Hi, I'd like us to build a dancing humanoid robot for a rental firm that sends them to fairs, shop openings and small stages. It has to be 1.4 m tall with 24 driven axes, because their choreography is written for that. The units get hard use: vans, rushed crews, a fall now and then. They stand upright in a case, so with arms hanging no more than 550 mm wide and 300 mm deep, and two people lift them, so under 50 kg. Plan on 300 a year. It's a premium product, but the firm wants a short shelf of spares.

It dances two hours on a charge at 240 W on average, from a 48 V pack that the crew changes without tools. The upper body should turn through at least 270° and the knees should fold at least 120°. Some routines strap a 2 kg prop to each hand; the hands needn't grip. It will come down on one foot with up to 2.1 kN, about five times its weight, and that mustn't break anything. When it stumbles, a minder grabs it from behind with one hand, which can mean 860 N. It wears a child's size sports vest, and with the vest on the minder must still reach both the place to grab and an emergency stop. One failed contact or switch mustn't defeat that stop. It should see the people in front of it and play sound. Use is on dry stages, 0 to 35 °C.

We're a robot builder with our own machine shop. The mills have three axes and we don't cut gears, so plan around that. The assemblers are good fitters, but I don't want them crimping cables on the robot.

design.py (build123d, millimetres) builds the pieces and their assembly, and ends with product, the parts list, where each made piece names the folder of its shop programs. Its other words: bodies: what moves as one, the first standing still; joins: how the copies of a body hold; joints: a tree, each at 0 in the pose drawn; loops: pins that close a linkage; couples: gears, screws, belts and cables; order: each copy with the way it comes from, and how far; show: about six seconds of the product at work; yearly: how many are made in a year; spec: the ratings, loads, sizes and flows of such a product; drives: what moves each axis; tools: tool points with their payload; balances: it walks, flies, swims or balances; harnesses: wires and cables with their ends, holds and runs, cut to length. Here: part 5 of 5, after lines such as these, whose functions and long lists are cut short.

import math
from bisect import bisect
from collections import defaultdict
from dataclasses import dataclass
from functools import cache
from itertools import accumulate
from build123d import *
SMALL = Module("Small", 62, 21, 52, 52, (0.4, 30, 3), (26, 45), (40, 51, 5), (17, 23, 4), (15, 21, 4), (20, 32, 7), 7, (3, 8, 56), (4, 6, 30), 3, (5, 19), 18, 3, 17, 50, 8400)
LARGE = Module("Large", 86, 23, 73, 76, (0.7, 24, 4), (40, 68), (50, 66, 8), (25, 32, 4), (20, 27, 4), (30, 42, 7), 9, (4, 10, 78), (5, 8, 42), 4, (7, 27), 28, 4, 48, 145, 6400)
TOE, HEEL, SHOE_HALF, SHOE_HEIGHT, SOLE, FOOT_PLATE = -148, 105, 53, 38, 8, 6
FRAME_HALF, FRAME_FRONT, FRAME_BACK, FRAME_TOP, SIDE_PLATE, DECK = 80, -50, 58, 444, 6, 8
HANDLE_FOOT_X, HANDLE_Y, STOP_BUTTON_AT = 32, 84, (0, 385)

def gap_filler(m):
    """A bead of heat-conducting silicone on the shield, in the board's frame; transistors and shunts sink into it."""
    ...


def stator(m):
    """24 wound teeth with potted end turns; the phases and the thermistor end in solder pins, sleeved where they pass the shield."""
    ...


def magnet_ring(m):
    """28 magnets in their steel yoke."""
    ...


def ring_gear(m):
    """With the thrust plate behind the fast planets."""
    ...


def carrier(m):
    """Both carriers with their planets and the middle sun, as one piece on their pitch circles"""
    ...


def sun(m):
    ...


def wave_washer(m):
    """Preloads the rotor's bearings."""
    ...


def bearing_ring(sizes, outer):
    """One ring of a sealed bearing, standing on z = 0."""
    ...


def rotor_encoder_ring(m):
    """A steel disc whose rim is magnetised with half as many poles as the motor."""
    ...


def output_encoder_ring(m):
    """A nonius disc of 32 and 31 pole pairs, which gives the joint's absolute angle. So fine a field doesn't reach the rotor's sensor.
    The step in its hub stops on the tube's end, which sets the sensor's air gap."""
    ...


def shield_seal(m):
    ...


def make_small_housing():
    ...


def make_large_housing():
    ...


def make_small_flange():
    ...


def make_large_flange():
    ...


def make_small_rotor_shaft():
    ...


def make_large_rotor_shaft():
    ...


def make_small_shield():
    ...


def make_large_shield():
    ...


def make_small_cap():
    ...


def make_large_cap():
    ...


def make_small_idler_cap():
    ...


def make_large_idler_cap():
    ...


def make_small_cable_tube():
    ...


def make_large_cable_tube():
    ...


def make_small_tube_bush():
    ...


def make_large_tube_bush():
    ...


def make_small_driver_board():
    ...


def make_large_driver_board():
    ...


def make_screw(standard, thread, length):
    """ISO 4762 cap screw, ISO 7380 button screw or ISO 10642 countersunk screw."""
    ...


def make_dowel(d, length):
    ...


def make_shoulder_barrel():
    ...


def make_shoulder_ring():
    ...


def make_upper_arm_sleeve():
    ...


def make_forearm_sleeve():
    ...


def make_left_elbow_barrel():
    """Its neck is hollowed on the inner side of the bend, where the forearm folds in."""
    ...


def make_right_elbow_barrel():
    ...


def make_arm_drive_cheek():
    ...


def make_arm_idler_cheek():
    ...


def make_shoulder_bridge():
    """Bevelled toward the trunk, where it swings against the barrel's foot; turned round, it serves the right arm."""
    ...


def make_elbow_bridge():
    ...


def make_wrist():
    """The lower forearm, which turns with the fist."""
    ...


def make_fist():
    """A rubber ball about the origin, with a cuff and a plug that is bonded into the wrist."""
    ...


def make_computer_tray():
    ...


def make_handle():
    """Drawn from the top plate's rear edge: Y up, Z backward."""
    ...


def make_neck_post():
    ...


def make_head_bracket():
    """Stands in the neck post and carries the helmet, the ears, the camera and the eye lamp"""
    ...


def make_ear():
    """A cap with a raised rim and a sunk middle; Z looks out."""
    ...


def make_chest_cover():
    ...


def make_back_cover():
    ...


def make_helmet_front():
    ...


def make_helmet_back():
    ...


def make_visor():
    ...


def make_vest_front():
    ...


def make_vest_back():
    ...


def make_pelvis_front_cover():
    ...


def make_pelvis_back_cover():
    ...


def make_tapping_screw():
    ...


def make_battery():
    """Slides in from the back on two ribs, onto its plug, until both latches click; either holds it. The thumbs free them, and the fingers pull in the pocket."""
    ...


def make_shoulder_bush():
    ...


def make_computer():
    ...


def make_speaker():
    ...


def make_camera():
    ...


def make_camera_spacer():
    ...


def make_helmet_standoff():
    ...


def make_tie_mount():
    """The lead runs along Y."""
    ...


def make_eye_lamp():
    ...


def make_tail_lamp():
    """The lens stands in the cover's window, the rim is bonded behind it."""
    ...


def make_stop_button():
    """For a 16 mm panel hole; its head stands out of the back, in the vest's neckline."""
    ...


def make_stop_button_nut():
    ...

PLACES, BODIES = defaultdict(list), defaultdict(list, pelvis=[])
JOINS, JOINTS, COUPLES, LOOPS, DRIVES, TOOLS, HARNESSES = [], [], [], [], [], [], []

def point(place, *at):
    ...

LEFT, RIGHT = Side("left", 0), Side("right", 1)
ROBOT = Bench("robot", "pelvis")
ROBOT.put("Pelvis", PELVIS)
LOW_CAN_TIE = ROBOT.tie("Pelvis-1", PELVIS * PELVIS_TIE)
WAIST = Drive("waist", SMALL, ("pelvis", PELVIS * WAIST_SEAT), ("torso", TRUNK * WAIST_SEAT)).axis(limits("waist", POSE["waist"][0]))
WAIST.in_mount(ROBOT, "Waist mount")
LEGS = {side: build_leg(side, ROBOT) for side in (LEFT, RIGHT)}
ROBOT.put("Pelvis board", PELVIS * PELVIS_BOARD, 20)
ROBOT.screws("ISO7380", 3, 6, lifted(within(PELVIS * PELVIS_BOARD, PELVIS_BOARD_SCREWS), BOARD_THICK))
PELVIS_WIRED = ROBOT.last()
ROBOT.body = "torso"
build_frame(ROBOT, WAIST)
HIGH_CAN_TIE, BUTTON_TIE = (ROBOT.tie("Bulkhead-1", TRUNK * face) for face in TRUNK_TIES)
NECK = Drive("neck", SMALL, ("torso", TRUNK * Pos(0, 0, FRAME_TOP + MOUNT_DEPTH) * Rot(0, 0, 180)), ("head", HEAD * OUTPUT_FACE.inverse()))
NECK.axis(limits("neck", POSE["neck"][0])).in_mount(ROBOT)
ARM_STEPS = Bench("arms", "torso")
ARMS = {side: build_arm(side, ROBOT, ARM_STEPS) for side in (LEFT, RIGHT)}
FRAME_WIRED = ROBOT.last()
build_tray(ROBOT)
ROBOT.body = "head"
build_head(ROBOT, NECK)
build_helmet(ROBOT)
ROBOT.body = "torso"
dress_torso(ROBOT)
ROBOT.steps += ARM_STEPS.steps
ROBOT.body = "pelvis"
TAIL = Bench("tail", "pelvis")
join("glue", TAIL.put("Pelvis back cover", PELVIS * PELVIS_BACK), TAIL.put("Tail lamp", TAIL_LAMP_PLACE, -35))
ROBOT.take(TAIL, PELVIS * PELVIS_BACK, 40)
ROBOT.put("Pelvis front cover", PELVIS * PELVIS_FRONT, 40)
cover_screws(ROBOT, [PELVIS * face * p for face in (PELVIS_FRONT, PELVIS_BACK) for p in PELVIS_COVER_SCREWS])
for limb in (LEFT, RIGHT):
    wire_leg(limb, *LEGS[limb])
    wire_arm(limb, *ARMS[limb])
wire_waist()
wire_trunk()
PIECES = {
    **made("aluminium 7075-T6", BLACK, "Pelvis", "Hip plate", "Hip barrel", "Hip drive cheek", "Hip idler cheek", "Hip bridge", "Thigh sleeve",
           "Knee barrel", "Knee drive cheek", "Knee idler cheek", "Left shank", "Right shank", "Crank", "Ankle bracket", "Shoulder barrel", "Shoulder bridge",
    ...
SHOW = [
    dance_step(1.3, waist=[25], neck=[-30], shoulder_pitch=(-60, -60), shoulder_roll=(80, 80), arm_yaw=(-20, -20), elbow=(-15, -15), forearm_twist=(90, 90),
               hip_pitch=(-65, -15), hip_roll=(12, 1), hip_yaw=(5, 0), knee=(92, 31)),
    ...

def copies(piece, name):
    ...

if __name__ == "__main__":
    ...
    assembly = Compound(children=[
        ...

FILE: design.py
        *copies(make_forearm_sleeve(), "Forearm sleeve"),  # Forearm sleeve
        *copies(make_wrist(), "Wrist"),  # Wrist
        *copies(make_fist(), "Fist"),  # Fist
        *copies(make_elbow_bridge(), "Elbow bridge"),  # Elbow bridge
        *copies(make_upper_arm_sleeve(), "Upper arm sleeve"),  # Upper arm sleeve
        *copies(make_shoulder_bridge(), "Shoulder bridge"),  # Shoulder bridge
        *copies(make_left_elbow_barrel(), "Left elbow barrel"),  # Left elbow barrel
        *copies(make_arm_drive_cheek(), "Arm drive cheek"),  # Arm drive cheek
        *copies(make_arm_idler_cheek(), "Arm idler cheek"),  # Arm idler cheek
        *copies(make_shoulder_barrel(), "Shoulder barrel"),  # Shoulder barrel
        *copies(make_shoulder_ring(), "Shoulder ring"),  # Shoulder ring
        *copies(make_shoulder_bush(), "Shoulder bush"),  # Shoulder bush
        *copies(make_right_elbow_barrel(), "Right elbow barrel"),  # Right elbow barrel
        *copies(make_computer_tray(), "Computer tray"),  # Computer tray
        *copies(make_computer(), "Computer"),  # Computer
        *copies(make_speaker(), "Speaker"),  # Speaker
        *copies(make_neck_post(), "Neck post"),  # Neck post
        *copies(make_head_bracket(), "Head bracket"),  # Head bracket
        *copies(make_camera_spacer(), "Camera spacer"),  # Camera spacer
        *copies(make_camera(), "Camera"),  # Camera
        *copies(make_eye_lamp(), "Eye lamp"),  # Eye lamp
        *copies(make_helmet_back(), "Helmet back"),  # Helmet back
        *copies(make_helmet_front(), "Helmet front"),  # Helmet front
        *copies(make_visor(), "Visor"),  # Visor
        *copies(make_tapping_screw(), "Tapping screw"),  # Tapping screw
        *copies(make_helmet_standoff(), "Helmet standoff"),  # Helmet standoff
        *copies(make_tie_mount(), "Tie mount"),  # Tie mount
        *copies(make_ear(), "Ear"),  # Ear
        *copies(make_back_cover(), "Back cover"),  # Back cover
        *copies(make_stop_button(), "Stop button"),  # Stop button
        *copies(make_stop_button_nut(), "Stop button nut"),  # Stop button nut
        *copies(make_chest_cover(), "Chest cover"),  # Chest cover
        *copies(make_battery(), "Battery"),  # Battery
        *copies(make_vest_front(), "Vest front"),  # Vest front
        *copies(make_vest_back(), "Vest back"),  # Vest back
        *copies(make_handle(), "Handle"),  # Handle
        *copies(make_pelvis_back_cover(), "Pelvis back cover"),  # Pelvis back cover
        *copies(make_tail_lamp(), "Tail lamp"),  # Tail lamp
        *copies(make_pelvis_front_cover(), "Pelvis front cover"),  # Pelvis front cover
        *copies(make_small_housing(), "Small housing"),  # Small housing
        *copies(bearing_ring(SMALL.rotor_bearing, False), "Small rotor bearing inner ring"),  # Small rotor bearing inner ring
        *copies(bearing_ring(SMALL.rotor_bearing, True), "Small rotor bearing outer ring"),  # Small rotor bearing outer ring
        *copies(bearing_ring(SMALL.front_bearing, False), "Small front bearing inner ring"),  # Small front bearing inner ring
        *copies(bearing_ring(SMALL.front_bearing, True), "Small front bearing outer ring"),  # Small front bearing outer ring
        *copies(wave_washer(SMALL), "Small wave washer"),  # Small wave washer
        *copies(stator(SMALL), "Small stator"),  # Small stator
        *copies(make_small_rotor_shaft(), "Small rotor shaft"),  # Small rotor shaft
        *copies(magnet_ring(SMALL), "Small magnet ring"),  # Small magnet ring
        *copies(sun(SMALL), "Small sun"),  # Small sun
        *copies(shield_seal(SMALL), "Small O-ring"),  # Small O-ring
        *copies(make_small_shield(), "Small shield"),  # Small shield
        *copies(rotor_encoder_ring(SMALL), "Small rotor encoder ring"),  # Small rotor encoder ring
        *copies(ring_gear(SMALL), "Small ring gear"),  # Small ring gear
        *copies(make_small_flange(), "Small flange"),  # Small flange
        *copies(bearing_ring(SMALL.main_bearing, False), "Small main bearing inner ring"),  # Small main bearing inner ring
        *copies(bearing_ring(SMALL.main_bearing, True), "Small main bearing outer ring"),  # Small main bearing outer ring
        *copies(carrier(SMALL), "Small carrier"),  # Small carrier
        *copies(make_small_cable_tube(), "Small cable tube"),  # Small cable tube
        *copies(output_encoder_ring(SMALL), "Small output encoder ring"),  # Small output encoder ring
        *copies(make_small_tube_bush(), "Small tube bush"),  # Small tube bush

        *copies(gap_filler(SMALL), "Small gap filler"),  # Small gap filler
        *copies(make_small_driver_board(), "Small driver board"),  # Small driver board
        *copies(make_small_cap(), "Small cap"),  # Small cap
        *copies(make_small_idler_cap(), "Small idler cap"),  # Small idler cap
        *copies(make_large_housing(), "Large housing"),  # Large housing
        *copies(bearing_ring(LARGE.rotor_bearing, False), "Large rotor bearing inner ring"),  # Large rotor bearing inner ring
        *copies(bearing_ring(LARGE.rotor_bearing, True), "Large rotor bearing outer ring"),  # Large rotor bearing outer ring
        *copies(bearing_ring(LARGE.front_bearing, False), "Large front bearing inner ring"),  # Large front bearing inner ring
        *copies(bearing_ring(LARGE.front_bearing, True), "Large front bearing outer ring"),  # Large front bearing outer ring
        *copies(wave_washer(LARGE), "Large wave washer"),  # Large wave washer
        *copies(stator(LARGE), "Large stator"),  # Large stator
        *copies(make_large_rotor_shaft(), "Large rotor shaft"),  # Large rotor shaft
        *copies(magnet_ring(LARGE), "Large magnet ring"),  # Large magnet ring
        *copies(sun(LARGE), "Large sun"),  # Large sun
        *copies(shield_seal(LARGE), "Large O-ring"),  # Large O-ring
        *copies(make_large_shield(), "Large shield"),  # Large shield
        *copies(rotor_encoder_ring(LARGE), "Large rotor encoder ring"),  # Large rotor encoder ring
        *copies(ring_gear(LARGE), "Large ring gear"),  # Large ring gear
        *copies(make_large_flange(), "Large flange"),  # Large flange
        *copies(bearing_ring(LARGE.main_bearing, False), "Large main bearing inner ring"),  # Large main bearing inner ring
        *copies(bearing_ring(LARGE.main_bearing, True), "Large main bearing outer ring"),  # Large main bearing outer ring
        *copies(carrier(LARGE), "Large carrier"),  # Large carrier
        *copies(make_large_cable_tube(), "Large cable tube"),  # Large cable tube
        *copies(output_encoder_ring(LARGE), "Large output encoder ring"),  # Large output encoder ring
        *copies(make_large_tube_bush(), "Large tube bush"),  # Large tube bush
        *copies(gap_filler(LARGE), "Large gap filler"),  # Large gap filler
        *copies(make_large_driver_board(), "Large driver board"),  # Large driver board
        *copies(make_large_cap(), "Large cap"),  # Large cap
        *copies(make_large_idler_cap(), "Large idler cap"),  # Large idler cap
        *copies(make_screw("ISO7380", 3, 10), "Button screw M3x10"),  # Button screw M3x10
        *copies(make_screw("ISO7380", 3, 16), "Button screw M3x16"),  # Button screw M3x16
        *copies(make_screw("ISO7380", 3, 5), "Button screw M3x5"),  # Button screw M3x5
        *copies(make_screw("ISO7380", 3, 6), "Button screw M3x6"),  # Button screw M3x6
        *copies(make_screw("ISO7380", 3, 8), "Button screw M3x8"),  # Button screw M3x8
        *copies(make_screw("ISO4762", 2.5, 12), "Cap screw M2.5x12"),  # Cap screw M2.5x12
        *copies(make_screw("ISO4762", 3, 10), "Cap screw M3x10"),  # Cap screw M3x10
        *copies(make_screw("ISO4762", 3, 55), "Cap screw M3x55"),  # Cap screw M3x55
        *copies(make_screw("ISO4762", 4, 10), "Cap screw M4x10"),  # Cap screw M4x10
        *copies(make_screw("ISO4762", 4, 12), "Cap screw M4x12"),  # Cap screw M4x12
        *copies(make_screw("ISO4762", 4, 40), "Cap screw M4x40"),  # Cap screw M4x40
        *copies(make_screw("ISO4762", 5, 12), "Cap screw M5x12"),  # Cap screw M5x12
        *copies(make_screw("ISO4762", 5, 16), "Cap screw M5x16"),  # Cap screw M5x16
        *copies(make_screw("ISO4762", 5, 20), "Cap screw M5x20"),  # Cap screw M5x20
        *copies(make_screw("ISO4762", 5, 45), "Cap screw M5x45"),  # Cap screw M5x45
        *copies(make_screw("ISO4762", 6, 16), "Cap screw M6x16"),  # Cap screw M6x16
        *copies(make_screw("ISO4762", 6, 20), "Cap screw M6x20"),  # Cap screw M6x20
        *copies(make_screw("ISO10642", 3, 10), "Countersunk screw M3x10"),  # Countersunk screw M3x10
        *copies(make_screw("ISO10642", 3, 12), "Countersunk screw M3x12"),  # Countersunk screw M3x12
        *copies(make_screw("ISO10642", 3, 8), "Countersunk screw M3x8"),  # Countersunk screw M3x8
        *copies(make_screw("ISO10642", 4, 12), "Countersunk screw M4x12"),  # Countersunk screw M4x12
        *copies(make_screw("ISO10642", 4, 14), "Countersunk screw M4x14"),  # Countersunk screw M4x14
        *copies(make_screw("ISO10642", 4, 16), "Countersunk screw M4x16"),  # Countersunk screw M4x16
        *copies(make_dowel(3, 12), "Dowel 3x12"),  # Dowel 3x12
        *copies(make_dowel(3, 30), "Dowel 3x30"),  # Dowel 3x30
        *copies(make_dowel(3, 5), "Dowel 3x5"),  # Dowel 3x5
        *copies(make_dowel(4, 6), "Dowel 4x6"),  # Dowel 4x6
        *copies(make_dowel(4, 12), "Dowel 4x12"),  # Dowel 4x12
        *copies(make_dowel(4, 16), "Dowel 4x16"),  # Dowel 4x16
        *copies(make_dowel(6, 24), "Dowel 6x24"),  # Dowel 6x24
    ])

product = {
    "name": "Dancing humanoid robot, 1.4 m, 24 axes",
    "yearly": 300,
    "pieces": PIECES,
    "bodies": dict(BODIES),
    "joins": JOINS,
    "joints": JOINTS,
    "couples": COUPLES,
    "loops": LOOPS,
    "drives": DRIVES,
    "tools": TOOLS,
    "harnesses": HARNESSES,
    "order": ROBOT.steps,
    "show": SHOW,
    "balances": True,
    "spec": {"grams": 43000, "volts": 48, "watts": 240, "run_hours": 2, "loads": [
        {"on": "Foot plate-1", "newtons": 2100, "way": [0, 0, 1], "at": point(PLACES["Foot plate"][0], 0, -45, SOLE)},  # a landing on one foot, five times its weight
        {"on": "Handle-1", "newtons": 860, "way": [0, 0, 1], "at": point(PLACES["Handle"][0], 0, 41, HANDLE_Y + FRAME_FRONT + 7)}]},  # caught by the handle, twice its weight
}
